We need a take-out robot for our customers' injection moulding machines: a top-entry gantry that stands on the press's fixed platen, lifts the moulding out and sets it on a belt conveyor in a guarded cell beside the press. Rejects go down a chute into a standard 600 x 400 x 320 mm crate. The buyers run their own presses and pay for every repair, so their fitters must get spares and change them with ordinary tools. Plan for 300 a year. It's a middle-priced product.

It carries 6 kg, gripper and moulding together, and turns the part 90 degrees, from the upright mould face to flat. Travel is 2.5 m from press to belt, 620 mm across and 1.2 m up and down. Mould-open time is money: lift at 20 m/s², up to 3.2 m/s, and make the 2.5 m crossing in 1.5 s. Expect a shot every 10 s, round the clock, in a warm hall. A power cut or emergency stop mustn't drop the arm or the part. Mouldings up to 300 mm high leave on the belt, which runs at 900 mm to meet the packing tables. The belt's exit stays open, the crate gets changed while the robot runs, and nobody may reach the moving parts (ISO 13855 and 13857).

The platen top is 1,905 mm above the floor, with four M16 threads on 210 x 60 mm, and may carry 400 kg. We get 2.4 x 3.6 m of floor with the door shut, and 4.6 m under the crane. The press gives 400/230 V at 16 A, air at 6 bar and a Euromap 67 plug. We have our own machine shop, sheet-metal and welding bays, a paint line and electrical assembly, and regular suppliers for castings, mouldings, extrusions, forgings, gears, rubber, circuit boards and automation parts.

## Design

**1. What the 10 s shot asks of the axes**

The arm with wrist, gripper and payload is estimated at 26.5 kg, all that moves across at 70 kg, and all that travels along at 103 kg. Lifting at 20 m/s² takes 26.5 x 29.8 = 790 N, plus some 75 N for the rotor. The payload alone pulls 6 x 29.8 = 180 N on the gripper. Holding the arm still takes 260 N.

**2. What stands on the platen**

Robot, guard and conveyor together come to an estimated 595 to 672 kg, and the platen may carry 400. So only the robot stands there; guard and conveyor are anchored to the floor.

The main beam is a steel tube, 160 x 140 x 4 and 3,600 long. With the carriage at the far end, 2.0 m from the foot, 1,010 N bends it about 1.8 mm. The same section in aluminium would give three times that. Its pads are ground after welding, stress relief and straightening, because the beam is too long for our mill.

The foot sees a moment that swings between an estimated 1.4 and 4.9 kN m every cycle. Fatigue therefore rules its welds: ribs and cheeks are 12 thick, and the beam seats are welded all round with ground toes.

**3. Reaching across the mould**

A fixed cross beam would always stand about 800 out from the main beam, also when the robot is parked over the belt. Here the kick beam itself slides through the carriage, and its head, with arm and chain, draws in to about 470 from the main beam's centre. The price is more moving mass, and a tail that sweeps out behind.

The beam is a two-cell 6063 extrusion, 190 x 220. At 312 m a year it earns its own die, and rails and rack sit on seats milled in one clamping.

**4. One long arm under the crane**

A telescopic arm needs less height but adds a rail and a belt to wear. A single arm of 1,690 tops out at 4,131 above the floor, even on its fixed stop, so the simple arm fits under 4.6 m.

It is a ribbed 6063 extrusion, 80 x 60, on one size 20 rail. Tubes and sensor cable run inside it.

**5. Drives**

- **Traverse:** a 25 mm ball screw with 25 lead would have to turn at some 4,400 rpm for the 1.5 s crossing; over 3 m it whips at about 500. A module 2 rack doesn't care about length. A 750 W servo through 8:1 on a 38-tooth pinion gives 2.4 x 8 x 0.95 / 0.038 = 480 N rated and 1,400 N peak. At 12.5 m/s² and 2.38 m/s the crossing takes 1.24 s.
- **Kick:** 400 W through 7:1 on a rack gives 346 N rated and 1,008 N peak.
- **Lift:** an HTD 5M belt, 32 wide, keeps motor and gearbox off the arm. 750 W through 4:1 on a 32-tooth pulley gives 358 N rated and 1,044 N peak, against 865 needed. Averaged over a 10 s shot with four full strokes, the load is about 340 N. The 4.5 N m brake holds 4.5 x 4 / 0.0255 = 700 N against 260.
- **Wrist:** only two positions are needed and air is there, so a 63 mm cylinder pushes a rack past a 48 mm pinion. It gives 39 to 42 N m; the payload, with its centre taken at 160 from the pivot, asks 180 x 0.16 = 29.

**6. When an axis runs away**

Hydraulic buffers take each axis at full speed with its motor still pushing: about 380 J of 680 on the traverse, 167 of 272 on the kick and 186 of 272 on the lift. Fixed stops spare the last millimetre of stroke. In the kick's and lift's stops dowels, not screws, carry the buffers' shear.

**7. Holding the part**

Eight flat 50 mm cups at -0.6 bar pull 8 x 100 = 800 N, and hold about 400 N by friction on an upright face, against 180. Each has a flow check, so one leaking cup doesn't lose the rest. Vacuum stays on in an emergency stop and in a power cut: a valve that needs current would let the moulding fall, so the ejector's is open without it. With the power off the ejector draws air until the shut-off is closed. If the air fails too, a non-return valve between its nozzle and its ports keeps the vacuum while the cups seal. The blow-off valve is a 2/2 one, shut without current, as a 3/2 valve would let air in to the cups through its exhaust. The wrist's valve closes its centre and its supply is vented, so the wrist stays put.

**8. The open belt exit**

The opening is 360 high above the belt, and the cups come within 585 of its guard plane. A plain opening is too close, and a tunnel would eat into the packing side. A type 4 light curtain closes it instead. Curtain, relay and braking take 0.01 + 0.02 + 0.25 = 0.28 s; 1,600 x 0.28 = 448, so the standard's minimum of 500 rules, or 528 beside a blanked beam. On the kick's fixed stop 558 is left. Two inner beams mute the curtain for a moulding, only while the arm is up and the belt runs outward.

Safe position limits in the amplifiers do the rest. Between belt and press they keep cups and moulding 1,420 or more above the floor, away from the chute's outlet. Over belt and chute they draw the kick in from its fixed stop by as much as a moulding stands out past the cups toward the exit.

Behind the crate a folded sheet keeps the guard shut while the crate is out.

**9. How the pieces are made at 300 a year**

- Foot, adapter and brackets: laser-cut steel, welded where needed. No casting tool to pay for, and joint faces are milled afterward.
- Carriage, head, wrist and drive mounts: aluminium 6061 milled from block. They are too few for casting tools, and carry many precise seats.
- Cabinet, hood, chute, trough: 2 mm sheet, cut and folded.
- Guard and conveyor frame: slotted 40 mm profile, sawn and drilled in jigs, with 5 mm polycarbonate panes. A fitter can replace one post or pane; a welded frame would have to be cut.
- Pinions: C45, hobbed and induction hardened.
- Rear cap: vacuum-formed ABS, whose tool is cheap enough for 300.

Bought: rails, long racks, servos, gearboxes, buffers, cylinder, valves, energy chains, gearmotor, light curtain, door lock and pendant. Bearings are sealed and greased for life. Encoders are absolute, so no axis needs homing after a power cut, and safety-rated, as the safe limits rely on them.

**10. Cables and air**

Three energy chains serve traverse, kick and lift. The servos' power leaves the cabinet at the rear, straight into the trough; encoder leads go by a separate duct. The valves ride on the carriage, so one 8 mm air tube crosses the long chain.

**11. Assembly and service**

1. Weld foot, adapter and beam; test the welds of foot, adapter and beam seats for cracks; machine pads and joint faces; paint.
2. Fit rails, rack, buffers and cabinet, then the carriage with the traverse drive on it.
3. Slide in the kick beam, fit its drive and set the mesh.
4. Fit the head and the lift drive, then the arm. Clamp the belt and tension it with one screw from the top.
5. Bolt on the wrist, built on the bench, and the gripper.
6. Lay the last cables and tubes, and close the carriage's hood.
7. On site, guard and conveyor stand first; the robot goes up last. A gap of over 180 between guard and press's base gets a fixed panel before the robot runs.

A gripper changes with four M6 screws and one push-in tube; two unevenly spaced dowels let it fit one way only.

**12. Check against the brief**

| Target | Verdict |
|---|---|
| 2.5 m, 620 mm, 1.2 m; 90 degrees | met: strokes of 2,500, 620 and 1,200, wrist 0 to 90 |
| 6 kg | met while gripper and moulding have their common centre within 215 of the wrist's pivot (39 / 180); a heavy moulding 300 deep needs a gentler lift; at full pace it asks an 80 mm wrist cylinder: 39 x (80 / 63)² = 63 N m, against 180 x (0.189 + 0.15) = 61 at worst; as that cylinder would run into the arm, the wrist must be laid out anew for it |
| 20 m/s², 3.2 m/s | 865 of 1,044 N, met up to 2.0 m/s; beyond that not shown: peak torque of the lift and traverse motors at 4,800 rpm, above their rated 3,000, to be checked on their curves and tested |
| Crossing in 1.5 s | 1.24 s by calculation, if the motor passes that test |
| Shot every 10 s | lift 340 of 358 N, too close on an estimated mass: arm to be weighed, motor heat to be tested; cabinet heat in your warm hall and the life of belt, guides and gears still to be worked out |
| Arm held at a stop or power cut | met while the belt holds: brake 700 N against 260 |
| Part held | met at an emergency stop, and at a power cut while the air lasts, as the ejector runs on without current; if the air fails too, the non-return valve keeps the vacuum only while the cups seal, and how long that is must be tested |
| Moulding 300 high, belt at 900 | met: 360 clear, 900 |
| ISO 13855 at the exit | not shown yet; by calculation 558 against 528, for a moulding that doesn't stand out past the cups, and for a wider one by the safe limit on the kick; the 30 to spare is only 0.02 s, so the stopping time is to be measured, and the kick's safe limit drawn in if it's longer |
| Guard at the crate | met with a gap to the press's base of 180 or less; we check it on site, and close a wider one with a fixed panel |
| ISO 13857, chute outlet | met once the safe limit on the lift allows for overrun: right on the chute the cups would come within about 750 of the outlet, where a slot 60 high asks 850; at 1,420 above the floor, cups and moulding are 630 above the outlet and, on the kick's fixed stop, 580 behind it: √(630² + 580²) = 856, only 6 to spare, so the limit must go higher by the arm's stopping distance |
| ISO 13857, overhead | missed: outside the guard the kick beam's tail sweeps 2,525 above the floor and the traverse chain's loop 2,325, where a high risk asks 2,700; both need a cover or a barrier; still to be worked out is one that clears the cabinet, leaves the crate free and also stops a reach over the left wall, 2,300 high, as the hood's tray comes within 60 of that wall's outside |
| 400 kg on the platen | estimated 245 to 322 kg, to be weighed |
| 2.4 x 3.6 m, 4.6 m high | met on the floor: 2.09 x 3.22 m, 4.13 m high; overhead the traverse chain's loop stands up to 0.44 m past the left wall |
| Rejects down the chute | missed for mouldings over 60 high; could your packers sort these from the belt? |
| Platen threads, press supply and plug | met: M16 on 210 x 60; motors of 7.3 A together and a 150 W power supply on 16 A; Euromap 67 socket |
| Ordinary tools | missed for four screws in the foot, the beam buffers' lock nuts, which take a hook spanner, and the conveyor belt, which is spliced on its frame; hook spanner and angle head come with the robot (would that suit your fitters?), and the belt needs a joint that closes with hand tools |
| Spares | not shown: makers and order numbers of bought parts, and a stock of our own, still to be settled |
| Middle price | not costed; parts and hours to be added up before release |

Weak spots still open:

- The chute's outlet passes rejects only up to 60 high; taller ones go out on the belt, if your packers can sort them there. If not, the outlet must be made higher and guarded anew.
- If the lift belt breaks with the loaded arm at the very top, about 320 J meet buffers rated for 272. Whether the fixed stop takes the other 48 J isn't shown. A break at full speed downward, with 0.97 m left to fall, is worse: 26.5 x (9.81 x 0.97 + 3.2² / 2) = 388 J, at 5.4 m/s. The upper two, which meet the falling arm, must take that speed and 220 J each, with stops to match, and a spring-closed clamp on the lift rail must hold the arm whenever the guard or the press's gate is open. Still to be worked out are buffers and stops of that size, and the way for the clamp's air, as the kick chain's seven lanes are full.
- The foot's life depends on its weld quality and is still to be tested. As a break would drop the robot, none ships before a foot has passed its fatigue test, together with adapter and beam seats, and on every robot the welds of all three get a crack test.
- The foot's four inner screws need an angle head.

The model that follows doesn't have the larger wrist cylinder, the stronger upper buffers with their stops, the rail clamp, the overhead covers and the conveyor belt's hand-closed joint yet. We can't release the robot to you before arm and foot can't come down on anyone, the guard has its covers and any panel it needs, and its safe limits are set and tested.

design.py (build123d, millimetres) builds the pieces and their assembly, and ends with product, the parts list, where each made piece names the folder of its shop programs. Its other words: bodies: what moves as one, the first standing still; joins: how the copies of a body hold; joints: a tree, each at 0 in the pose drawn; stops: copies that meet at the end of a range; couples: gears, screws, belts and cables; cables: drawn only; order: each copy with the way it comes from, and how far; show: about six seconds of the product at work; stands: false if it is held, hung or bolted down; mounted: what a wall, door or bench holds; part_of: the larger machine; yearly: how many are made in a year; spec: the ratings, loads, sizes and flows of such a product; drives: what moves each axis; tools: tool points with their payload; unit: two parts of one bought reducer or screw; tolerances: datums, sizes and fits that matter, by piece. Part 1 of 6:

FILE: design.py
"""Take-out gantry of an injection moulding machine, with its guard cell, belt conveyor and reject chute.

The robot's pieces have the origin of their link: the point where the kick beam's centre crosses the top of the main beam,
or the wrist's pivot. The cell's origin is the foot of its near left post.
"""

import itertools
import math
from contextlib import contextmanager
from typing import NamedTuple

from build123d import *


X, Y, Z = Vector(1, 0, 0), Vector(0, 1, 0), Vector(0, 0, 1)
UP = (Align.CENTER, Align.CENTER, Align.MIN)


class Guide(NamedTuple):
    """A profile rail and its runner block."""
    rail_w: float
    rail_h: float
    waist: float
    screw: int
    sink: float
    height: float
    block_w: float
    block_l: float
    steel_l: float
    holes: tuple


class Servo(NamedTuple):
    """A servo motor and its planetary gearbox."""
    flange: float
    spigot: float
    circle: float
    shaft: float
    length: float
    screw: int
    gear_flange: float
    pilot: float
    gear_circle: float
    out_d: float
    hub: float
    key: float
    ratio: int
    brake: float = 0


class Chain(NamedTuple):
    """An energy chain, with the number of links in its fixed and its moving run."""
    pitch: float
    height: float
    width: float
    fixed: int
    moving: int

    @property
    def radius(self):
        return self.pitch / 2 / math.sin(math.pi / 2 / BOW_LINKS)


class Buffer(NamedTuple):
    """A hydraulic shock absorber with a threaded body. Its places count from the fixed stop, which spares the last millimetre of its stroke."""
    thread: tuple
    stroke: float
    length: float
    rod: float
    button: tuple

    @property
    def out(self):
        return self.stroke - 1

    @property
    def front(self):
        return self.out - self.button[1] - self.stroke - BUFFER_NECK

    @property
    def thread_ends(self):
        return self.front - BUFFER_NECK, self.front - self.length + 0.4 * self.thread[0]


# ---------------------------------------------------------------- standards
G18 = 9.73  # G1/8 pipe thread, major diameter
PITCH = {3: 0.5, 4: 0.7, 5: 0.8, 6: 1, 8: 1.25, 10: 1.5, 12: 1.75, 16: 2, G18: 0.907}
DAMPER_THREAD, ROD_THREAD, SENSOR_THREAD = (10, 1), (12, 1.25), (12, 1)  # fine threads: diameter and pitch
CORE = {3: 2.5, 4: 3.3, 5: 4.2, 6: 5, 8: 6.8, 10: 8.5, 12: 10.2, G18: 8.8}
CLEARANCE = {3: 3.4, 4: 4.5, 5: 5.5, 6: 6.6, 8: 9, 12: 13.5, 16: 17.5}
COUNTERBORE = {4: 8, 5: 10, 6: 11, 8: 15}
CAP_HEAD = {3: 5.5, 4: 7, 5: 8.5, 6: 10, 8: 13, 12: 18, 16: 24}  # ISO 4762
BUTTON_HEAD = {4: 7.6, 5: 9.5, 6: 10.5, 8: 14}  # ISO 7380
SUNK_HEAD = 2.24  # ISO 10642, times the thread
SOCKET = {3: 2.5, 4: 3, 5: 4, 6: 5, 8: 6, 12: 10, 16: 14}
NUTS = {"M5": (5, 8, 4.7), "M6": (6, 10, 5.2), "M8": (8, 13, 6.8), "M10x1": (10, 16, 5), "M10x1.5": (10, 16, 5), "M12x1": (12, 18, 6), "M25x1.5": (25, 30, 8)}  # ISO 4032 and 4035, and the small buffer's own: thread, flats, height
RING_NUT = (45, 57, 9.5)  # the beam buffer's own: thread, outside, height
WASHER, IDLER_WASHER = (6.4, 12, 1.6), (10.5, 20, 2)  # ISO 7089
WIDE_WASHER = (CLEARANCE[6], 20, 4)  # bridges a profile's slot under a screw's head
BEARING_6001, BEARING_6004 = (12, 17.1, 28, 8), (20, 27, 42, 12)  # bore, inner ring, outside, width
JOURNAL_R, SLIP_R, SEAT_6004, SEAT_6001 = 20.012 / 2, 19.98 / 2, 41.99, 27.98  # 20 k6, 20 g6, 42 K7, 28 N7
LEAD_IN = 0.5
SHEET, CORNER_GAP = 2, 0.1
GROMMET_D, CLINCH_HOLE, RIVET_NUT_HOLE, RIVET_NUT_HEAD = 25, 5.4, 6, 1
DOWEL_PRESS, DOWEL_SLIP = 0.03, 0.05

# ---------------------------------------------------------------- axes
ROBOT_AT = (660, 540, 2460)
TRAVERSE_RANGE, KICK_RANGE, LIFT_RANGE, WRIST_RANGE = (-100, 2400), (-230, 390), (-1050, 150), (0, 90)
OVERRUN = 3  # from the end of a range to its buffer
GUIDE_20 = Guide(20, 17.5, 14.6, 5, 8.5, 30, 44, 77.5, 50.5, (36, 32))
GUIDE_15 = Guide(15, 15, 11, 4, 5.3, 28, 34, 61.4, 39.4, (26, 26))
RAIL_PITCH, SHOULDER_W, SHOULDER_H = 60, 5, 2
TRAVERSE_SERVO = Servo(80, 70, 90, 19, 110, 6, 76, 70, 85, 22, 34, 6, ratio=8)
KICK_SERVO = Servo(60, 50, 70, 14, 95, 5, 62, 40, 68, 16, 28, 5, ratio=7)
LIFT_SERVO = TRAVERSE_SERVO._replace(ratio=4, brake=40)
GEARBOX_L, GEARBOX_NOSE, ENCODER_L, PLUG_OUT = 88, 20, 30, 22
MODULE, BACKLASH, RACK_SIDE, RACK_BACK, RACK_HOLE_Y, PINION_FACE = 2, 0.12, 24, 22, -14, 22
TRAVERSE_TEETH, KICK_TEETH, WRIST_TEETH = 38, 25, 24
TOOTH_PITCH = math.pi * MODULE
TRAVERSE_R, KICK_R, WRIST_R = (MODULE * teeth / 2 for teeth in (TRAVERSE_TEETH, KICK_TEETH, WRIST_TEETH))
END_WASHER = (28, 3)
# The buffers stop an axis that runs away at full speed: one at each end of the traverse, two at each end of kick and lift.
BIG_BUFFER, SMALL_BUFFER = Buffer((45, 1.5), 50, 120, 12.7, (34, 16)), Buffer((25, 1.5), 25, 110, 8, (19, 9))
BUFFER_NECK = 3

# ---------------------------------------------------------------- main beam and foot
BEAM_X, BEAM_W, BEAM_H, BEAM_WALL, BEAM_CORNER = (-905, 2695), 160, 140, 4, 10
PAD_X, PAD_H, PAD_W, WIDE_PAD_W, TRAVERSE_RAIL_Y = (-840, 2660), 8, 25, 65, 55
GUIDE_PIN, GUIDE_PIN_PITCH = (6, 12), 480
TRAVERSE_RAIL_L, TRAVERSE_RAIL_X = 3460, 910
TRAVERSE_RACK_X, TRAVERSE_RACK_Y, TRAVERSE_RACK_TEETH = 0, 108, 420
CAM_X = (60, 1400)  # the stretch that is clear of the press: the switch is on only there
LUG_T, LUG_W, LUG_H, LUG_BUFFER_Z, LUG_PAD = 50, 60, 58, 30, (300, 8, 30)  # the hood's tray passes over the lug
END_CAP_T, END_TAB, END_CAP_PLAY = 4, 32, 1
LAMP_T, LAMP_H = 18, 58
FOOT_X, FOOT_W, FOOT_T, FOOT_H, FOOT_TOP_L, FOOT_SOLE_L = 2070, 220, 12, 173, 330, 400
FOOT_RIB_T, FOOT_RIBS_X, FOOT_SCREW_Y = 12, (-150, -50, 50, 150), 88
FOOT_WEB_T, SEAT_W, SEAT_X = 6, 130, 100  # each seat of the beam spans two ribs
FOOT_TOP = -BEAM_H - FOOT_T
FOOT_BOTTOM = FOOT_TOP - FOOT_H
ADAPTER_H, ADAPTER_BASE, ADAPTER_CHEEK_Y, ADAPTER_WEB_X = 200, (260, 200, 18), 60, 55
ADAPTER_CHEEK_X = (115, 150)  # half its length at the base and at the top
ADAPTER_BOTTOM = FOOT_BOTTOM - FOOT_T - ADAPTER_H
FOOT_STOCK, BASE_STOCK = 15, 20  # the plates before their joint faces are milled
FOOT_DOWEL, SOLE_SCREW_X = (10, 20), 180
OUTRIGGER_T, OUTRIGGERS_X, TROUGH_ARMS_X, TROUGH_ARM_H = 10, (215, 1475), (-400, 450), 25
TROUGH_X, TROUGH_Y, TROUGH_TOP = (-560, 1640), (-260, -82), 45
DUCT_X, DUCT_W, DUCT_Z, DUCT_FLANGE, DUCT_WINDOW_X = (-540, -170), 40, (-45, 15), 22, (-535, -440)
LAMP_WAY_X, LAMP_WAY_Z, AIR_WAY = 691, -56, (1445, -160)  # holes for leads and the air tube
BEARER_Y, BEARER_SIDE, BEARER_T = (-480, -130), 40, 6

# ---------------------------------------------------------------- cabinet (origin: middle of its rear bottom edge)
CABINET_AT = (873, -265, -240)
CABINET_L, CABINET_D, CABINET_H, CABINET_CUT, LID_SKIRT = 1580, 375, 170, 165, 80
LID_LIP, LID_GASKET = 20, (10, 3)  # the short skirt at the rear, and the foam strip's width and free height
FAN_SIDE, FAN_T, FAN_HOLES, FAN_WAY, FILTER_T = 80, 25, 71.5, 72, 6
INLET_CUT, INLET_FLANGE = (36, 28), (66, 42)
SOCKET_CUT, SOCKET_FLANGE, SOCKET_HOLES = (74, 48), (102, 56), (92, 42)  # a size 32 A housing, to Euromap 67
MOUNTING_T = 6
MOUNTING_TOP = SHEET + MOUNTING_T
UNIT_FOOT, UNIT_PLUG_H = 3, 12
UNITS = {  # size and places on the mounting plate
    "Servo amplifier": ((150, 170, 65), [(-60, -180), (110, -180), (280, -180)]),
    "Controller": ((160, 120, 50), [(-400, -180)]),
    "Power supply": ((97, 159, 30), [(-230, -180)]),
    "Safety relay": ((45, 100, 75), [(-530, -180)]),
    "Mains filter": ((55, 150, 55), [(400, -180)]),
    "Contactor": ((45, 80, 75), [(470, -180), (-585, -180)]),
    "Breaker": ((54, 90, 70), [(545, -180)]),
    "Braking resistor": ((300, 30, 40), [(110, -48)]),
    "Motor starter": ((22.5, 100, 75), [(-299, -180)]),
    "Earth block": ((50, 50, 40), [(612, -110)]),
}
ENTRY_SIZE, ENTRY_PITCH, ENTRY_HOLES, ENTRY_HOLE = (170, 40, 12), 16, 8, 13
REAR_ENTRY_X, REAR_ENTRY_Z, SIDE_ENTRY_Z = -230, 130, 48

# ---------------------------------------------------------------- main carriage
CARRIAGE_T = 25
CARRIAGE_BOTTOM = PAD_H + GUIDE_20.height
CARRIAGE_TOP = CARRIAGE_BOTTOM + CARRIAGE_T
CARRIAGE_X, CARRIAGE_Y = (-190, 210), (-215, 195)
CARRIAGE_RELIEF = (-85, 128)  # the rear edge is set back to here, where the wrist's cylinder rises past it
TRAVERSE_BLOCK_X, KICK_RAIL_X, KICK_BLOCKS_Y = 140, 65, (-150, 110)
TRAVERSE_PINION_AT = (165, TRAVERSE_RACK_Y + TRAVERSE_R)
KICK_RACK_X, KICK_RACK_Y, KICK_RACK_TEETH = 116, -525, 110
KICK_PINION_AT = (KICK_RACK_X + KICK_R, -100)
CABLE_WAY_W, CABLE_WAY_DEPTH, CABLE_COVER_X = 54, 16, (76, 114)
MOULD_SENSOR_X, SENSOR_L, SENSOR_GAP = 195, 70, 2
TRAVERSE_STRIKER_T, TRAVERSE_STRIKER_TONGUE = 10, 36
STOP_SIZE, STOP_BUFFER_X, STOP_DOWEL, STOP_DOWEL_OUT = (90, 50, 36), 19, (10, 20), 8
STOP_SEATS_Y, STOP_SEAT_W, STOP_SEAT_DEPTH = ((-230, -130), (15, 210)), STOP_SIZE[0] + 2, 10  # the stops are let in to clear the kick beam
HOOD_X, HOOD_Y, HOOD_TOP, HOOD_EAVE = (-453, -113), (-245, 120), 210, 128
HOOD_FLOOR = CARRIAGE_TOP + SHEET
HOOD_FLOOR_X, TONGUE_X, TONGUE_Y, TONGUE_RIB = -375, (-212, -117), -560, (490, 40)
CARD_AT, CARD_SIZE, CARD_HOLES, CARD_LIFT = (-305, 68), (110, 70, 1.6), (100, 60), 8
CARD_PLUGS = {"supply": (-34, -27), "valves": (-10, -27), "release": (14, -27), "wrist": (36, -27), "vacuum": (36, 27)}
VALVES_AT, VALVES_SIZE, EJECTOR_AT, VACUUM_SWITCH_AT = (-320, -45), (80, 60, 50), (-235, -66), (-220, 85)
VALVE_PORTS, BLOW_OFF_X = {"wrist out": 21, "wrist in": 7, "blow-off": -7, "ejector": -21}, 15
DUMP_AT, DUMP_SIZE, DUMP_PORTS = (VALVES_AT[0], -118), (64, 30, 30), (-18, 18)
SAFETY_AT, SAFETY_SIZE, SAFETY_SOCKETS = (-300, -213), (96, 32, 20), {"dump": -33, "release": -11, "mould": 11, "arm up": 33}

# ---------------------------------------------------------------- kick beam and head
KICK_BOTTOM = CARRIAGE_TOP + GUIDE_15.height
KICK_W, KICK_H, KICK_WALL, KICK_CORNER, KICK_Y = 190, 220, 4, 14, (-640, 400)
KICK_TOP = KICK_BOTTOM + KICK_H
KICK_LAND, KICK_LEDGE, KICK_PORT = 8, (114, 12), 15
KICK_RAIL_L = 1030
STAND_TOP = KICK_BOTTOM - RACK_SIDE + 1 + KICK_SERVO.hub + GEARBOX_NOSE
END_PLATE_BOTTOM, KICK_STRIKER_W, KICK_STRIKER_SIDE = CARRIAGE_TOP + 2, 60, 25
TAIL_T, TAIL_W, TAIL_TOP = 12, 220, 326
CAP_WALL, CAP_W, CAP_Z, CAP_NOSE, CAP_BROW, CAP_ROUND, CAP_RIM_Z = 2, 182, (102, 312), (98, 132), 30, 12, 88
HEAD_T, HEAD_GROOVE = 18, 3
ARM_AT, ARM_W, ARM_D, ARM_WALL, ARM_Z, ARM_PORTS = (-110, 490), 80, 60, 3, (-210, 1480), (33, 23)
ARM_SIDE, ARM_BACK = ARM_AT[0] + ARM_W / 2, ARM_AT[1] + ARM_D / 2
ARM_LAND, ARM_TOP_T, ARM_WAYS_Z = 8, 8, (-75, 1200)
CABLE_REST_Y = 450  # from the kick chain's bracket to its twin
LIFT_RAIL_L, LIFT_RAIL_Z, LIFT_BLOCKS_Z = 1520, 650, (110, 290)
CHEEK_X, CHEEK_Z = (ARM_SIDE + GUIDE_20.height, ARM_SIDE + GUIDE_20.height + 20), (66, 335)
FLAG_X = ARM_SIDE - 5
UP_SENSOR_X, UP_SENSOR_AT = FLAG_X + SENSOR_GAP, (440, 90)
LIFT_STOP_BACK = 40  # behind the cheek's edge, which is the fixed stop
LIFT_STRIKER, LIFT_STRIKER_HEAD = (60, 66, 75), 15

# ---------------------------------------------------------------- lift belt, HTD 5M
BELT_PITCH, BELT_W, BELT_BACK, BELT_TOOTH, BELT_CORD, BELT_X = 5, 32, 1.7, 2, 0.57, -59
PULLEY_TEETH, PULLEY_L, PULLEY_AT = 32, 38, (630, 200)
PULLEY_R = PULLEY_TEETH * BELT_PITCH / 2 / math.pi
ANCHOR_T, ANCHOR_H, ANCHOR_X, ANCHORS_Z, CLAMP_T = 20, 9 * BELT_PITCH, (-140, -22), (-145, 1445), 6
ANCHOR_TAIL, ANCHOR_TRAVEL = (-84, -60), 4
BELT_Y = ARM_BACK + ANCHOR_T
CLAMP_Y = BELT_Y + BELT_BACK - 0.2  # clamps and idlers press into the belt's back
IDLER_D, IDLER_Z, IDLER_PIN_L, IDLER_PIN_SUNK, SPACERS = 50, (1, 37), 40, 15, (4, 16)
IDLER_Y = CLAMP_Y + IDLER_D / 2
IDLER_OFFSET = PULLEY_R - BELT_CORD + BELT_BACK + IDLER_D / 2
IDLERS_Z = (PULLEY_AT[1] - IDLER_OFFSET, PULLEY_AT[1] + IDLER_OFFSET)

# ---------------------------------------------------------------- energy chains
BOW_LINKS, CHAIN_CHEEK, CHAIN_BAR, CHAIN_END, CHAIN_SCREW = 6, 5, 3, 50, 30
TRAVERSE_CHAIN, KICK_CHAIN, LIFT_CHAIN = Chain(66, 50, 100, 20, 6), Chain(56, 42, 80, 7, 8), Chain(42, 34, 66, 27, 2)
CHAIN_LIFT = CHAIN_BAR + 0.5
TRAVERSE_BOW = (-900, -155, -BEAM_H + SHEET + CHAIN_LIFT + TRAVERSE_CHAIN.height / 2 + TRAVERSE_CHAIN.radius)
KICK_BOW = (-163, -635, HOOD_FLOOR + CHAIN_LIFT + KICK_CHAIN.height / 2 + KICK_CHAIN.radius)
LIFT_BOW = (-226, ARM_BACK - LIFT_CHAIN.height / 2 + LIFT_CHAIN.radius, 1400)
LEDGE_Z = TRAVERSE_BOW[2] + TRAVERSE_CHAIN.radius - TRAVERSE_CHAIN.height / 2
KICK_BRACKET_Z = KICK_BOW[2] + KICK_CHAIN.radius - KICK_CHAIN.height / 2
CHEEK_Y = (KICK_Y[1] + HEAD_T - HEAD_GROOVE, ARM_BACK + 2 * LIFT_CHAIN.radius + CHAIN_LIFT)
BRACKET_T, STAY_T = 4, 10

# ---------------------------------------------------------------- wrist (origin: its pivot) and grippers
WRIST_DROP, WRIST_AHEAD, ARM_FOOT_T = 100, 38, 12
WRIST_AT = (ARM_AT[0], ARM_AT[1] - WRIST_AHEAD, ARM_Z[0] - WRIST_DROP)
WRIST_HALF, WRIST_Y, WRIST_Z, WRIST_SPLIT = 27, (-63, 36), (-36, WRIST_DROP - ARM_FOOT_T), 10.1
WRIST_SHOULDER, WRIST_SHAFT, WRIST_FACE = 12, 40, 19
WRIST_DOWEL_SLIP, WRIST_DOWEL_ZONE = 0.04, 0.02  # the cover's play on its dowels, and the position tolerance of their holes
WRIST_RACK_Y, WRIST_RACK_W, WRIST_RACK_Z, WRIST_RACK_GAPS, ROD_SOCKET = -34, 20, (-16, 92), (-2, 8), 25
STRIP_T, STRIP_Z, STRIP_FACE = 6, (-34, 86), -WRIST_R - RACK_BACK - 0.05
CYLINDER_SIDE, CYLINDER_L, CYLINDER_BORE, CYLINDER_HOLES, CYLINDER_PORTS = 75.5, 89, 63, 56.5, (8, 81)
ROD_D, ROD_END = 16, 22
SWING_T, SWING_W, TOOL_FACE, TOOL_PLATE = 12, 40, 60, (86, 100, 12)
SWING_X, TOOL_BACK = WRIST_SHAFT - SWING_T / 2, TOOL_FACE - TOOL_PLATE[2]
TOOL_HOLES, COUPLING_T, DAMPER_X, DAMPER_L, DAMPER_DEPTH = (30, 38), 10, -19.5, 41, 32
TOOL_DOWEL, TOOL_DOWELS_Y, DOWEL_SLOT = 6, (38, -26), 9  # uneven, so that a gripper fits one way only
DAMPER_OUT = TOOL_BACK - WRIST_Y[1]
JUNCTION_X, JUNCTION_Z, JUNCTION_T, JUNCTION_SOCKETS = (-130, -8), (10, 62), 24, (-115, -95, -75, -55)
BAR_SIDE, BAR_END, STEM_PITCH, SHORT_PITCH = 25, 20, 180, 90
SPINE_L, SPINE_HOLES = 440, (-200, -130, -70, -25, 0, 25, 70, 130, 200)
STEM_D, STEM_L, STEM_THREAD, STEM_BORE, FITTING_H = 16, 45, 13, 4, 19
FLAT_CUP = (50, 24)  # the working gripper's cups
GRIPPER_BARS, SPARE_BARS = (-200, -70, 70, 200), (-200, -70, 70, 130)
MANIFOLD_X, MANIFOLD, MANIFOLD_PORTS, PORT_Z = -130, (64, 25, 20), (-21, -7, 7, 21), 6

# ---------------------------------------------------------------- guard cell: 40 x 40 profile, slot 8, M8 core
PROFILE, SLOT_W, SLOT_LIP, SLOT_DEPTH, PROFILE_CORNER, KEY_HOLE = 40, 8.2, 4.5, 12.25, 4, 7
HALF = PROFILE / 2
PANE_T, GASKET_BACK, GASKET_SQUEEZE = 5, 2.25, 0.3
FLOOR_T, FLOOR_PLATE, FLOOR_EDGE, FLOOR_ANCHORS, FLOOR_ANCHOR_D = 10, (150, 110), 25, (52, 60), 12  # for M10 anchors
WALL_H, FRONT_H, DOOR_H, BAY_REAR_H = 2300, 2180, 1975, 1800
WALL_RAILS_Z = (170, 1250, WALL_H - HALF)
SIDE_POSTS_Y, REAR_Y, REAR_POSTS_X = ((20, 870), (910, 1760), (1800, 2220)), 2220, (60, 1040)
FRONT_POSTS_X, FRONT_RAILS_Z = (60, 955), (55, 740, 1280)
WIDE_POST_X, BAY_POST_X = 1015, 1265
TIES_X, TIES_Z = (WIDE_POST_X + HALF, BAY_POST_X), (190, FRONT_H - PROFILE)
BAY_X, BAY_Y, BAY_BOTTOM, BAY_RAILS_Z, BAY_SIDES_Z = (1305, 1860), (20, 620), 690, (810, 1665, 1940), (900, 1780)
DOOR_X, DOOR_BOTTOM, LATCH_POST_X, HINGES_Z, HINGE_OUT, DOOR_LOCK_Z, DOOR_OPEN = (1085, 1855), 150, 1900, (450, 1700), 7, 1100, 170
HEAD_RAIL_Z, DOOR_BOX, DOOR_BOX_X = 2000, (200, 50, 100), 1400
LOCK_SIZE, ARMATURE = (42, 40, 100), (36, 12, 90)
GUSSET_T, GUSSET_H, GUSSET_SCREWS_Z = 8, 330, (70, 310)
SHELF_Z, SHELF_X, SHELF_FRONT, SHELF_ARMS_X, SHELF_LEG_Y = 180, (1400, 2010), -310, (1420, 1800), 300
CRATE, CRATE_AT, CRATE_FOOT = (600, 400, 320), (1705, -110), (17, 12)  # the stacking foot's inset and height
CRATE_STOP, CRATE_GUIDE_Y, CRATE_GUIDE_Z, CRATE_GUIDE_T = (590, 30, 10), (-280, 85), (170, 240), 5
CRATE_BACK_X, CRATE_BACK_Y, CRATE_BACK_Z = (1250, BAY_X[1] + HALF), 120, (SHELF_Z - HALF, 765)  # the sheet behind the crate
CRATE_BACK_T, CRATE_BACK_PLAY, CRATE_BACK_TAB, CRATE_BACK_SCREW, BACK_SPACER_D = 3, 2, (30, 42), 30, (8, 16)
CRATE_BACK_STEP_X = BAY_X[0] + HALF - CRATE_BACK_PLAY - CRATE_BACK_T
CHUTE_TIP, CHUTE_SLOPE, CHUTE_L, CHUTE_SIDE = (-110, 590), 38, 1300, 62  # its upper end lies under the gripper
# The outlet under the lowest bay rail passes rejects up to 60 high; taller ones go out on the belt.
DEFLECTOR_REACH, DEFLECTOR_Y = 115, (4, 330, 420)  # its tip, its root and the end of its tab, up the chute
TOOL_RAIL_X, TOOL_RAIL_Z = (40, 975), 560
BOARD_Y, BOARD_Z, BOARD_T = (45, 720), (880, 1745), 5
HOOKS_Y, HOOKS_Z, TAG, TAG_OFFSET = (125, 280, 435, 590), (1015, 1280, 1545), 54, 65
TITLE, TITLE_AT, POCKET_T = (130, 50), (340, 1675), 1
PENDANT, PENDANT_AT, KEYHOLE_RISE = (195, 45, 262), (950, -55, 1660), 14
SADDLE_AT, SADDLE_R, SADDLE_D = (1060, 1170), 105, 90
JOINTS_Z, CORNER_JOINTS_Z, BAY_JOINTS_Z = (400, 2050), (120, 700), (780, 2050)
CORNER_PLATES_Z = (430, FRONT_RAILS_Z[2], WALL_H - HALF)
NOTICE, NOTICE_AT, SIGN, SIGN_AT, SIGN_TAB = (220, 190), (1680, 1425), (360, 255), (1420, 1465), (35, 25)
OUTLET_AT, OUTLET = (1240, 1180), (95, 45, 125)
# A light curtain behind the posts closes the belt's exit from rail to rail
CURTAIN_BAR, CURTAIN_WINDOW, CURTAIN_BRACKET, CURTAIN_SOCKET, CURTAIN_WAY = (31, 34, 630), (18, 600), (26, 5, 700), (12, 12), 30
CURTAINS_X, CURTAIN_Y, CURTAIN_Z = (FRONT_POSTS_X[0], WIDE_POST_X + HALF), PROFILE + CURTAIN_BRACKET[1] + CURTAIN_BAR[1] / 2, sum(FRONT_RAILS_Z[1:]) / 2
MUTING_Y, MUTING_Z, MUTING_ARM, MUTING_WAY = (90, 140), 911, 24, 16  # two beams, so far inside the curtain, see a moulding on its way out

# ---------------------------------------------------------------- conveyor
CONVEYOR_X, CONVEYOR_Y, CONVEYOR_Z = (115, 895), (-810, 1920), 856
ROLLERS_Y, ROLLER_Z, ROLLER_D, ROLLER_WALL, ROLLER_L = (-870, 1980), 868, 60, 3, 726
CROWN, ROLLER_FLOAT = (0.5, 140), 0.8  # the taper at each end that tracks the belt, and the end play
CONVEYOR_MID, CONVEYOR_TOP = sum(CONVEYOR_X) / 2, CONVEYOR_Z + PROFILE
CONVEYOR_W = CONVEYOR_X[1] - CONVEYOR_X[0] + PROFILE
BAND_W, BAND_T = 720, 2
BED_INSET = 8  # the slider bed's cut edges lie out of reach between the frame and the side guides
CROSS_MEMBERS_Y, LEGS_Y, LEG_TIE_Z = (-700, 100, 900, 1800), (190, 1700), 250
ROLLER_PLATE_T, ROLLER_PLATE_Y, ROLLER_PLATE_SCREWS = 15, (-38, 160), (85, 140)
STUB_PLUG, STUB_SHOULDER, DRIVE_END = 20, (CONVEYOR_W - ROLLER_L) / 2, (18, 70)
STUB_FLANGE, SPIGOT = (58, 2), (36, 2)  # the stub's stop on the tube's end, and the gearmotor's pilot
BEARING_CAP, WORM_COVER = (44, 12), (88, 4)
SIDE_GUIDE_Y, SIDE_GUIDE_T, SIDE_GUIDE_SCREWS = (-900, 1920), 3, (-1250, 0, 1250)
END_BAR_Z, END_BAR_SCREW = (-6, 30), (22, 18)  # its lower edge stays within 4 of the belt, so that no finger is drawn in


# ================================================================ screws, and the holes that they need
def grid(xs, ys, zs):
    """All points of these coordinates; each is a number or a list."""
    return [Vector(p) for p in itertools.product(*(v if isinstance(v, (list, tuple)) else [v] for v in (xs, ys, zs)))]


def both(offset, middle=0):
    return middle - offset, middle + offset


def frame(origin, x_dir=X, z_dir=Z):
    return Plane(origin, x_dir, z_dir).location


def facing(points, way):
    return [Plane(p, z_dir=way).location for p in points]


def spot(place, *point):
    return (place * Pos(Vector(*point))).position


def heading(place, way):
    return spot(place, way) - place.position


class Screws(NamedTuple):
    """Screws of one size. seats: under their heads; out: the way their heads look; grip: from a seat to the tapped piece.

    On the robot and the conveyor every screw and stud, and the piston rod, goes in with medium thread locker.
    """
    head: str
    d: int
    length: int
    grip: float
    out: Vector
    seats: list

    def on(self, *places):
        return self._replace(out=heading(places[0], self.out), seats=[spot(place, p) for place in places for p in self.seats])

    def within(self, place):
        return self.on(place.inverse())

    @property
    def name(self):
        return f"{self.head} screw M{self.d}x{self.length}"

    @property
    def mouths(self):
        return [p - self.out * self.grip for p in self.seats]


def rail_screws(guide, length):
    count = int(length - 14) // RAIL_PITCH + 1
    grip = guide.rail_h - guide.sink
    return Screws("Cap", guide.screw, 16, grip, Z, grid([(k - (count - 1) / 2) * RAIL_PITCH for k in range(count)], 0, grip))


def block_screws(guide, length):
    grip = length - guide.screw
    return Screws("Cap", guide.screw, length, grip, Z, grid(both(guide.holes[0] / 2), both(guide.holes[1] / 2), guide.height + grip))


def rack_screws(teeth, length):
    return Screws("Cap", 6, length, 18, Z, grid([k * TOOTH_PITCH for k in range(10 + teeth % 20 // 2, teeth, 20)], RACK_HOLE_Y, 18))


def on_circle(d, z):
    return grid(both(d / 8 ** 0.5), both(d / 8 ** 0.5), z)


def motor_screws(servo):
    return Screws("Cap", servo.screw, 20, 10, Z, on_circle(servo.circle, GEARBOX_L + 10))


def gearbox_screws(servo):
    grip = 10 if servo.screw == 6 else 6
    return Screws("Cap", servo.screw, grip + 10, grip, -Z, on_circle(servo.gear_circle, -grip))


def shaft_screw(hub):
    return Screws("Cap", 6, 20, END_WASHER[1] + 1, -Z, grid(0, 0, -GEARBOX_NOSE - hub - END_WASHER[1]))


def run_screws(chain):
    return Screws("Countersunk", 4, 10, CHAIN_BAR, Z, grid(chain.fixed * chain.pitch + CHAIN_SCREW, both(chain.width / 4), -chain.radius - chain.height / 2 - CHAIN_LIFT + CHAIN_BAR))


def bow_screws(chain):
    return Screws("Countersunk", 4, 8, CHAIN_BAR, Z, grid(chain.moving * chain.pitch + CHAIN_SCREW, both(chain.width / 4), chain.radius - chain.height / 2 + CHAIN_BAR))


def unit_screws(size):
    return Screws("Button", 4, 8, UNIT_FOOT, Z, grid(0, both(size[1] / 2 + 7), UNIT_FOOT))


# ---------------------------------------------------------------- places
ROBOT = Pos(*ROBOT_AT)
WRIST = Pos(*WRIST_AT)
CABINET = Pos(*CABINET_AT)
FOOT = Pos(FOOT_X, 0, 0)
TRAVERSE_RAILS = [Pos(TRAVERSE_RAIL_X, y, PAD_H) for y in both(TRAVERSE_RAIL_Y)]
TRAVERSE_BLOCKS = [Pos(p) for p in grid(both(TRAVERSE_BLOCK_X), both(TRAVERSE_RAIL_Y), PAD_H)]
TRAVERSE_RACK = Pos(TRAVERSE_RACK_X, TRAVERSE_RACK_Y, PAD_H)
LAMP_WAY = Vector(LAMP_WAY_X, -BEAM_W / 2, CABINET_AT[2] + REAR_ENTRY_Z)
ARM_WAYS = grid(ARM_SIDE - ARM_W, ARM_AT[1], ARM_WAYS_Z)
BEAM_ENDS = [frame((BEAM_X[0], 0, -BEAM_H / 2), -X), Pos(BEAM_X[1], 0, -BEAM_H / 2)]
LUGS = [frame((x + end + way * (TRAVERSE_STRIKER_T + OVERRUN + BIG_BUFFER.out), 0, 0), X * -way) for x, end, way in zip(CARRIAGE_X, TRAVERSE_RANGE, (-1, 1))]
LUG_MOUTH = frame((0, 0, LUG_BUFFER_Z), Y, X)
TRAVERSE_STRIKERS = [frame((x, 0, 0), X * way) for x, way in zip(CARRIAGE_X, (-1, 1))]
OUTRIGGERS, TROUGH_ARMS = [Pos(x, 0, 0) for x in OUTRIGGERS_X], [Pos(x, 0, 0) for x in TROUGH_ARMS_X]
BEARER = frame((OUTRIGGER_T / 2, 0, CABINET_AT[2]), -Z, X)
KICK_RAILS = [frame((x, sum(KICK_Y) / 2, KICK_BOTTOM), Y, -Z) for x in both(KICK_RAIL_X)]
KICK_BLOCKS = [frame(p, Y, -Z) for p in grid(both(KICK_RAIL_X), KICK_BLOCKS_Y, KICK_BOTTOM)]
KICK_RACK = frame((KICK_RACK_X, KICK_RACK_Y, KICK_BOTTOM), Y, -Z)
STOP_MOUTHS = grid(both(STOP_BUFFER_X), STOP_SIZE[1] / 2, STOP_SIZE[2] / 2)
KICK_STOPS = [frame((0, y + end - way * (OVERRUN + SMALL_BUFFER.out + STOP_SIZE[1] / 2), CARRIAGE_TOP - STOP_SEAT_DEPTH), X * way)
              for y, end, way in zip((KICK_Y[0] + KICK_STRIKER_SIDE, KICK_Y[1]), KICK_RANGE[::-1], (-1, 1))]
KICK_BRACKETS = [Pos(0, y, 0) for y in (0, CABLE_REST_Y)]
LIFT_RAIL = frame((ARM_SIDE, ARM_AT[1], LIFT_RAIL_Z), Z, X)
LIFT_BLOCKS = [frame((ARM_SIDE, ARM_AT[1], z), Z, X) for z in LIFT_BLOCKS_Z]
TRAVERSE_DRIVE = frame((*TRAVERSE_PINION_AT, CARRIAGE_TOP), -Y)
KICK_DRIVE = frame((*KICK_PINION_AT, STAND_TOP), Y)
LIFT_DRIVE = frame((CHEEK_X[1], *PULLEY_AT), Z, X)
IDLERS = [frame((CHEEK_X[0], IDLER_Y, z), Z, -X) for z in IDLERS_Z]
ANCHORS = [Pos(0, 0, z) for z in ANCHORS_Z]
LIFT_STOPS = [frame((CHEEK_X[1], ARM_AT[1], z - way * (LIFT_STOP_BACK + STOP_SIZE[1] / 2)), Y * way, X) for z, way in zip(CHEEK_Z, (-1, 1))]
LIFT_STRIKERS = [frame((ARM_SIDE, ARM_AT[1], z - end + way * (OVERRUN + SMALL_BUFFER.out)), Y * way, X) for z, end, way in zip(CHEEK_Z, LIFT_RANGE[::-1], (-1, 1))]
TRAVERSE_LOOP, KICK_LOOP, LIFT_LOOP = Pos(*TRAVERSE_BOW), frame(KICK_BOW, Y), frame(LIFT_BOW, -Z, -Y)
CARD = Pos(*CARD_AT, CARRIAGE_TOP + CARD_LIFT)
VALVES, EJECTOR, VACUUM_SWITCH, LEAD_CLAMP = (Pos(*at, HOOD_FLOOR) for at in (VALVES_AT, EJECTOR_AT, VACUUM_SWITCH_AT, CARD_AT))
DUMP_VALVE, SAFETY_BOX = (Pos(*at, HOOD_FLOOR) for at in (DUMP_AT, SAFETY_AT))
SWING_ARMS = [Pos(x, 0, 0) for x in both(SWING_X)]
CYLINDER = Pos(0, WRIST_RACK_Y, WRIST_DROP)
CYLINDER_SWITCHES = [Vector(x, 1.5 - CYLINDER_SIDE / 2, z) for x, z in zip(both(7), (24, 62))]
FLOW_VALVES = [frame((-CYLINDER_SIDE / 2, 0, z), Z, -X) for z in CYLINDER_PORTS]
DAMPERS = [((DAMPER_X, -42, WRIST_Z[0]), -Z), ((DAMPER_X, WRIST_Y[1], 42), Y)]
WRIST_DOWELS = [Vector(WRIST_SPLIT, WRIST_Y[0] + 5, 25), Vector(WRIST_SPLIT, 0, 48)]
TOOL_DOWELS = grid(0, TOOL_DOWELS_Y, -TOOL_FACE)
BUNDLE_D = 8  # six cables, two by three
BUNDLE_KNEE = frame((DUCT_X[1] + 65, TROUGH_Y[0] - DUCT_W / 2, sum(DUCT_Z) / 2 + 2.5), Y, X)  # here the cables from the duct turn down
BUNDLE_TIES = [frame(BUNDLE_KNEE.position, (2, 2, -1), (1, -2, -2)) * Pos(0, 0, down) for down in (60, 180)]

# The rear traverse rail and the rack are pushed against rows of pins, and the front rail is lined up from the rear one.
# The beam is too long for the mill, so its pads are ground and pins stand for shoulders
GUIDE_PINS = [Vector(middle + (k - (count - 1) / 2) * GUIDE_PIN_PITCH, y, PAD_H) for middle, y, count in (
    (TRAVERSE_RAIL_X, TRAVERSE_RAIL_Y + (GUIDE_20.rail_w + GUIDE_PIN[0]) / 2, 8),
    (TRAVERSE_RACK_X + TRAVERSE_RACK_TEETH * TOOTH_PITCH / 2, TRAVERSE_RACK_Y - RACK_BACK - GUIDE_PIN[0] / 2, 6)) for k in range(count)]
# The milled seats on kick beam and arm, each from its shoulder to its open edge
KICK_SEATS = [*[(side * (KICK_RAIL_X - GUIDE_15.rail_w / 2), side * (KICK_RAIL_X + GUIDE_15.rail_w / 2)) for side in (-1, 1)], (KICK_RACK_X - RACK_BACK, KICK_LEDGE[0])]
ARM_SEAT = both(GUIDE_20.rail_w / 2, ARM_AT[1])

BARS = (("Gripper bar", STEM_PITCH), ("Short bar", SHORT_PITCH))
HUNG_GRIPPERS = [(frame((x, -PROFILE, z - SPINE_HOLES[-1]), Z, Y), bars) for x, z, bars in ((265, TOOL_RAIL_Z + HALF, (-200, -130, -70, 70)), (555, TOOL_RAIL_Z - HALF, (-200, 0)))]
BAY_GRIPPER = frame((1685, 0, BAY_RAILS_Z[1] + TOOL_HOLES[1]), X, Y) * Pos(0, 0, -COUPLING_T)

# On the cabinet's walls z looks outward and x runs level.
CUT_X, CUT_Y = (CABINET_L - CABINET_CUT) / 2, CABINET_CUT / 2 - CABINET_D
SIDE_ENTRY = frame((-CUT_X, CUT_Y, SIDE_ENTRY_Z), X - Y, -X - Y)
REAR_ENTRY = frame((REAR_ENTRY_X, 0, REAR_ENTRY_Z), -X, Y)
MAINS_INLET, PRESS_SOCKET = (frame((CUT_X, CUT_Y, SIDE_ENTRY_Z), X + Y, X - Y) * Pos(x, 0, 0) for x in (-62, 40))
MAIN_SWITCH = frame((-555, -CABINET_D, 52), X, -Y)
FANS = [frame((side * CABINET_L / 2, -105, SIDE_ENTRY_Z), Y * side, X * side) for side in (1, -1)]  # one blows out, the other in

# Earth points, on bare metal: a ring terminal lies on z = 0 and its wire leaves toward +y
PLATE_EARTH, TRAY_EARTH, LID_EARTH = Pos(625, -260, MOUNTING_TOP), Pos(690, -190, SHEET), frame((480, -70, CABINET_H - SHEET), Y, -Z)
BEAM_EARTH = frame((-OUTRIGGER_T / 2, -195, -235), -Y, -X)
GUARD_EARTH, WALL_EARTH = frame((WIDE_POST_X - HALF, HALF, FRONT_H), Y), Pos(HALF, HALF, WALL_H)

# ---------------------------------------------------------------- the robot's screws
PLATEN_SCREWS = Screws("Cap", 16, 45, ADAPTER_BASE[2], Z, grid(both(105), both(30), ADAPTER_BOTTOM))  # the press maker's pattern
SOLE_SCREWS = Screws("Cap", 12, 25, FOOT_T, -Z, grid((*both(SOLE_SCREW_X), *both(SEAT_X)), both(FOOT_SCREW_Y), FOOT_BOTTOM - FOOT_T))  # the inner ones midway between two ribs
SEAT_SCREWS = Screws("Cap", 12, 25, FOOT_T, -Z, grid(both(20), both(FOOT_SCREW_Y), FOOT_TOP - FOOT_T))
SEATS = [Pos(x, 0, 0) for x in both(SEAT_X)]
SOLE_DOWELS, SEAT_DOWELS = grid(both(SOLE_SCREW_X), 0, FOOT_BOTTOM), grid(both(SEAT_X), FOOT_SCREW_Y, FOOT_TOP)
END_CAP_SCREWS = Screws("Button", 4, 8, BEAM_WALL, -Y, grid(-21, -BEAM_W / 2, both(35)))
LAMP_SCREWS = Screws("Cap", 4, 25, LAMP_T, X, grid(LAMP_T, both(45), -56))
TROUGH_SCREWS = Screws("Button", 5, 10, SHEET, Z, grid(0, (-238, -91), SHEET - BEAM_H))
DUCT_SCREWS = Screws("Button", 4, 8, SHEET, -Y, grid(both(150, sum(DUCT_X) / 2), TROUGH_Y[0] - SHEET, DUCT_Z[1] + 13))
BEARER_SCREWS = Screws("Cap", 8, 16, BEARER_T, X, grid(OUTRIGGER_T / 2 + BEARER_T, (-240, -150), CABINET_AT[2] - 22))
CABINET_SCREWS = Screws("Cap", 6, 16, MOUNTING_TOP, Z, grid(28, (-460, -300), CABINET_AT[2] + MOUNTING_TOP))
REGULATOR = frame((-OUTRIGGER_T / 2, -90, -195), -Y, -X)
REGULATOR_SCREWS = Screws("Button", 5, 10, 3, Z, grid(both(12), 38, 3))
EARTH_SCREW = Screws("Button", 5, 6, 1, Z, grid(0, 0, 1))
GUARD_EARTH_SCREW = EARTH_SCREW._replace(d=8, length=16)
ENTRY_SCREWS = Screws("Button", 4, 12, SHEET, Z, grid(both(76), 0, 0))
FAN_SCREWS = Screws("Button", 4, 16, FILTER_T + SHEET, Z, grid(both(FAN_HOLES / 2), both(FAN_HOLES / 2), FILTER_T))
SWITCH_SCREWS, INLET_SCREWS = (Screws("Button", 4, 8, SHEET, -Z, grid(both(x), 0, -SHEET)) for x in (19, 26))
SOCKET_SCREWS = INLET_SCREWS._replace(seats=grid(both(SOCKET_HOLES[0] / 2), both(SOCKET_HOLES[1] / 2), -SHEET))
LID_OUT = RIVET_NUT_HEAD + SHEET
LID_SCREWS = [Screws("Button", 4, 12, LID_OUT, out, seats) for out, seats in (
    (-Y, grid(both(595), -CABINET_D - LID_OUT, 125)), (-X, grid(-CABINET_L / 2 - LID_OUT, -40, 125)), (X, grid(CABINET_L / 2 + LID_OUT, -40, 125)))]
TRAVERSE_BLOCK_SCREWS = block_screws(GUIDE_20, 20).on(*TRAVERSE_BLOCKS)
KICK_BLOCK_SCREWS = block_screws(GUIDE_15, 20).on(*KICK_BLOCKS)
LIFT_BLOCK_SCREWS = block_screws(GUIDE_20, 20).on(*LIFT_BLOCKS)
STOP_SCREWS = Screws("Cap", 6, 45, 30, Z, grid(both(37), both(15), 30))
TRAVERSE_STRIKER_SCREWS = Screws("Countersunk", 6, 20, TRAVERSE_STRIKER_T, X, grid(TRAVERSE_STRIKER_T, both(20), CARRIAGE_BOTTOM + CARRIAGE_T / 2))
KICK_STRIKER_SCREWS = Screws("Cap", 6, 16, 6, -Y, grid(both(STOP_BUFFER_X), KICK_Y[0] - 6, END_PLATE_BOTTOM + KICK_STRIKER_SIDE / 2))
LIFT_STRIKER_SCREWS = Screws("Cap", 6, 50, 40, Z, grid(0, (9, 23, 37), 40))
LIFT_STRIKER_DOWEL = Vector(0, 54, 0)
STAND_SCREWS = Screws("Cap", 6, 45, 33, Z, grid((134, 178), both(42, KICK_PINION_AT[1]), CARRIAGE_TOP + 33))
TRAY_SCREWS = Screws("Button", 5, 10, SHEET, Z, grid((-178, -123), (-95, 100), HOOD_FLOOR))

CABLE_COVER_SCREWS = Screws("Button", 4, 8, SHEET, Z, grid(CABLE_COVER_X[0] + 7, both(CABLE_WAY_W / 2 + 8), CARRIAGE_TOP + SHEET))
HOOD_SCREWS = [Screws("Button", 4, 8, SHEET, Y, grid((-350, -130), HOOD_Y[1] + SHEET, 100)), Screws("Button", 4, 8, SHEET, -Y, grid((-350, -235), HOOD_Y[0] - SHEET, HOOD_EAVE - 7))]
CARD_SCREWS = Screws("Cap", 3, 6, CARD_SIZE[2], Z, grid(both(CARD_HOLES[0] / 2), both(CARD_HOLES[1] / 2), CARD_SIZE[2]))
VALVE_SCREWS, DUMP_SCREWS, SAFETY_SCREWS = (Screws("Button", 4, 8, 3, Z, grid(both(size[0] / 2 + 6), 0, 3)) for size in (VALVES_SIZE, DUMP_SIZE, SAFETY_SIZE))
EJECTOR_SCREWS = Screws("Button", 4, 8, 3, Z, grid(0, both(13), 3))
VACUUM_SWITCH_SCREWS = Screws("Button", 4, 8, 3, Z, grid(0, both(21), 3))
LEAD_CLAMP_SCREWS = Screws("Button", 4, 8, 3, Z, grid(both(30), -CARD_SIZE[1] / 2 - 15, 3))
KICK_PORTS = [(x, z) for x in both(KICK_W / 2 - KICK_PORT) for z in (KICK_BOTTOM + KICK_PORT, KICK_TOP - KICK_PORT)]
TAIL_SCREWS = Screws("Cap", 8, 25, 4, -Y, [Vector(x, KICK_Y[0] - 4, z) for x, z in KICK_PORTS])
HEAD_SCREWS = Screws("Cap", 8, 40, HEAD_T, Y, [Vector(x, KICK_Y[1] + HEAD_T, z) for x, z in KICK_PORTS])
CAP_SCREWS = Screws("Button", 4, 12, CAP_WALL, -Y, grid(both(TAIL_W / 2 - 8), KICK_Y[0] - TAIL_T - CAP_WALL, (115, 207, 299)))
CHEEK_SCREWS = Screws("Cap", 8, 35, HEAD_T - HEAD_GROOVE, -Y, grid(sum(CHEEK_X) / 2, KICK_Y[1], (120, 175, 230, 285)))
KICK_BRACKET_Y = KICK_BOW[1] + KICK_CHAIN.moving * KICK_CHAIN.pitch + CHAIN_SCREW
KICK_BRACKET_SCREWS = Screws("Button", 4, 8, BRACKET_T, -X, grid(-KICK_W / 2 - BRACKET_T, both(25, KICK_BRACKET_Y - 20), 245))
STAY_SCREWS = Screws("Cap", 6, 20, STAY_T, Y, grid(sum(CHEEK_X) / 2, CHEEK_Y[1] + STAY_T, (130, 270, 320)))
ANCHOR_SCREWS = Screws("Cap", 6, 30, ANCHOR_T + WASHER[2], Y, grid((-128, -104), BELT_Y + WASHER[2], (-48, 12)))
CLAMP_SCREWS = Screws("Cap", 5, 20, CLAMP_Y + CLAMP_T - BELT_Y, Y, grid(both(25, BELT_X), CLAMP_Y + CLAMP_T, both(14)))
ARM_TOP_SCREWS = Screws("Cap", 6, 25, ARM_TOP_T, Z, grid(both(ARM_PORTS[0], ARM_AT[0]), both(ARM_PORTS[1], ARM_AT[1]), ARM_Z[1] + ARM_TOP_T))
TENSION_SCREW = Screws("Cap", 6, 35, ARM_Z[1] + ARM_TOP_T - ANCHORS_Z[1] - ANCHOR_H / 2, Z, grid(BELT_X, ARM_BACK + ANCHOR_T / 2, ARM_Z[1] + ARM_TOP_T))
LIFT_BRACKET_Z = LIFT_BOW[2] - LIFT_CHAIN.moving * LIFT_CHAIN.pitch - CHAIN_SCREW
LIFT_BRACKET_SCREWS = Screws("Button", 5, 10, BRACKET_T, Y, grid(both(12, ARM_AT[0]), ARM_BACK + BRACKET_T, LIFT_BRACKET_Z))
FLAG_Z = UP_SENSOR_AT[1] - LIFT_RANGE[1]
FLAG_SCREWS = Screws("Cap", 3, 6, SHEET, -Y, grid(-100, ARM_AT[1] - ARM_D / 2 - SHEET, both(10, FLAG_Z)))
ARM_FOOT_SCREWS = Screws("Cap", 6, 30, ARM_FOOT_T, -Z, grid(both(ARM_PORTS[0]), both(ARM_PORTS[1], WRIST_AHEAD), WRIST_Z[1]))
HOUSING_SCREWS = Screws("Cap", 5, 16, 6, Z, [Vector(x, y, WRIST_Z[1] + 6) for x, y in ((-19.5, WRIST_RACK_Y), (-17, 26), (1, 8))])
COVER_SCREWS = Screws("Cap", 4, 20, 12, X, [Vector(WRIST_SPLIT + 12, y, z) for y, z in ((WRIST_Y[0] + 5.5, -25), (WRIST_Y[0] + 5.5, 75), (26, 62), (26, 28))])
STRIP_SCREWS = Screws("Cap", 4, 16, STRIP_FACE - STRIP_T - WRIST_Y[0], -Y, grid(0, WRIST_Y[0], (-8, 60)))
CYLINDER_SCREWS = Screws("Cap", 6, 90, 80, Z, grid(both(CYLINDER_HOLES / 2), both(CYLINDER_HOLES / 2), 80))
JUNCTION_SCREWS = Screws("Cap", 4, 30, JUNCTION_T, -Y, grid(DAMPER_X, WRIST_Y[0] - JUNCTION_T, (22, 50)))
SWING_SCREWS = Screws("Cap", 5, 20, 6, -Z, grid(0, both(11), -TOOL_BACK - 6))
TOOL_SCREWS = Screws("Cap", 6, 20, COUPLING_T, -Z, grid(both(TOOL_HOLES[0]), both(TOOL_HOLES[1]), -TOOL_FACE - COUPLING_T))
SPINE_SCREWS = Screws("Cap", 6, 35, BAR_SIDE, -Z, grid(both(25), 0, -BAR_SIDE))
BAR_SCREW = Screws("Cap", 6, 35, BAR_SIDE, Z, grid(0, 0, 0))
MANIFOLD_INLET = Vector(MANIFOLD_X - MANIFOLD[0] / 2 - 5, 0, MANIFOLD[2] - PORT_Z)
MANIFOLD_SCREW = SPINE_SCREWS._replace(seats=grid(MANIFOLD_X, 0, -BAR_SIDE))
GRIPPER = Pos(0, 0, -TOOL_FACE - COUPLING_T)

# ---------------------------------------------------------------- the cell's and the conveyor's screws
FLOOR_SCREW = Screws("Countersunk", 8, 25, FLOOR_T, -Z, grid(0, 0, 0))
FRAME_SCREW = Screws("Button", 8, 25, SLOT_LIP, Z, grid(0, 0, SLOT_LIP))  # in the end of a rail; its head lies under the lips of a slot
JOINT_SCREWS = Screws("Button", 6, 16, 5, Z, grid(both(HALF), 0, 5))
CORNER_SCREWS = Screws("Button", 6, 55, PROFILE + WIDE_WASHER[2], -X, grid(-WIDE_WASHER[2], HALF, CORNER_JOINTS_Z))
ROLLER_SCREWS = Screws("Cap", 6, 25, ROLLER_PLATE_T, X, grid(ROLLER_PLATE_T, ROLLER_PLATE_SCREWS, both(HALF, CONVEYOR_Z - ROLLER_Z)))
GEARMOTOR_SCREWS = Screws("Cap", 6, 50, 38, -X, grid(-ROLLER_PLATE_T - 38, both(29), both(22)))
GEARMOTOR = Pos(CONVEYOR_X[0] - HALF, ROLLERS_Y[0], ROLLER_Z)
GUIDE_SCREWS = Screws("Button", 6, 16, SIDE_GUIDE_T + SHEET, Z, grid(HALF, SIDE_GUIDE_SCREWS, SIDE_GUIDE_T))
SIDE_GUIDES = [frame((x + way * -HALF, sum(SIDE_GUIDE_Y) / 2, CONVEYOR_TOP + SHEET), X * way) for x, way in zip(CONVEYOR_X, (-1, 1))]
SIDE_GUIDE_L = SIDE_GUIDE_Y[1] - SIDE_GUIDE_Y[0]
END_BAR_SCREWS = Screws("Button", 4, 8, SIDE_GUIDE_T, X, grid(SIDE_GUIDE_T, both(SIDE_GUIDE_L / 2 - END_BAR_SCREW[0]), END_BAR_SCREW[1]))
TAKE_UP_SCREW = Screws("Cap", 6, 25, ROLLER_PLATE_T, Z, grid(0, both(HALF), ROLLER_PLATE_T))
TAKE_UP_W, JACK_OUT = 14, 14  # the block; and the jack screw's free length, which takes a lock nut
JACK_SCREW = Screws("Cap", 6, 30, JACK_OUT, -X, grid(-TAKE_UP_W / 2 - JACK_OUT, 0, ROLLER_PLATE_T / 2))
TOOL_RAIL_SCREWS = CORNER_SCREWS._replace(out=-Y, seats=grid(FRONT_POSTS_X, -CORNER_SCREWS.grip, both(HALF, TOOL_RAIL_Z)))
BOARD_SCREWS = Screws("Button", 6, 16, BOARD_T, -X, grid(-BOARD_T, (70, 360, 690), WALL_RAILS_Z[1]))
BOARD_RAIL_SCREWS = Screws("Button", 6, 16, BOARD_T, X, grid(0, (120, 640), BOARD_Z[1] - HALF))
HOLDER_SCREWS = Screws("Button", 6, 12, SHEET, -Y, grid(FRONT_POSTS_X[1], -SHEET, both(105, PENDANT_AT[2])))
PENDANT_STUDS = grid(both(28), 0, 40)  # it hangs by them in two keyholes
SADDLE_SCREWS = Screws("Button", 6, 16, 5, -Y, grid(WIDE_POST_X + HALF - SADDLE_AT[0], -5, (45, 80)))
OUTLET_SCREWS = Screws("Button", 6, 16, 5, -Y, grid(BAY_POST_X - OUTLET_AT[0], -5, both(OUTLET[2] / 2 + 9)))
CURTAINS = [Pos(x, CURTAIN_Y, CURTAIN_Z) for x in CURTAINS_X]
CURTAIN_SCREWS = Screws("Button", 6, 16, CURTAIN_BRACKET[1], Y, grid(0, -CURTAIN_BAR[1] / 2, both(CURTAIN_BRACKET[2] / 2 - 10)))
HINGE_HALF = (DOOR_X[0] - REAR_POSTS_X[1]) / 2
HINGE_SCREWS = [Screws("Button", 6, 16, 5, Y, grid(x, 5 - HINGE_OUT, both(18))) for x in both(HINGE_HALF)]
HINGES = [Pos(REAR_POSTS_X[1] + HINGE_HALF, REAR_Y + HALF + HINGE_OUT, z) for z in HINGES_Z]
HANDLE_SCREWS = Screws("Button", 6, 16, 5, Y, grid(0, 5, both(80)))
LOCK_SCREWS = Screws("Cap", 6, 35, 25, -X, grid(-25, -HALF, both(35)))
ARMATURE_SCREWS = Screws("Cap", 6, 16, 5, -Y, grid(0, -5, both(35)))
GUSSET_SCREWS = Screws("Cap", 6, 20, GUSSET_T + WASHER[2], Y, grid((0, PROFILE), HALF + GUSSET_T + WASHER[2], GUSSET_SCREWS_Z))
DOOR_BOX_SCREWS = Screws("Button", 6, 16, 5, Z, grid(both(DOOR_BOX[0] / 2 + 12), 0, 5))
CRATE_STOP_SCREWS = Screws("Countersunk", 6, 20, CRATE_STOP[2], Z, grid(both(220, CRATE_AT[0]), SHELF_FRONT, SHELF_Z + HALF + CRATE_STOP[2]))
CRATE_GUIDE_SCREWS = Screws("Button", 6, 16, CRATE_GUIDE_T, -X, grid(SHELF_X[0] - CRATE_GUIDE_T, both(140, sum(CRATE_GUIDE_Y) / 2), SHELF_Z))
BACK_POST_SCREWS = Screws("Button", 6, 12, CRATE_BACK_T, Y, grid(BAY_POST_X, PROFILE + CRATE_BACK_T, (250, 675)))
BACK_UPRIGHT_SCREW = Screws("Cap", 6, 90, CRATE_BACK_Y - PROFILE, Y, grid(BAY_X[1], CRATE_BACK_Y, CRATE_BACK_Z[1] - CRATE_BACK_SCREW))
BACK_ARM_SCREWS = BACK_POST_SCREWS._replace(out=Z, seats=grid(SHELF_ARMS_X, CRATE_BACK_Y - CRATE_BACK_SCREW, SHELF_Z + HALF + CRATE_BACK_T))


# ================================================================ features
HOLES = []  # the hole table of the piece that is being built


def block(xs, ys, zs, mode=Mode.ADD):
    with Locations((min(xs), min(ys), min(zs))):
        Box(*(abs(v[1] - v[0]) for v in (xs, ys, zs)), align=Align.MIN, mode=mode)


def rod(points, way, d, length, mode=Mode.ADD):
    with Locations(*facing(points, way)):
        Cylinder(d / 2, length, align=UP, mode=mode)
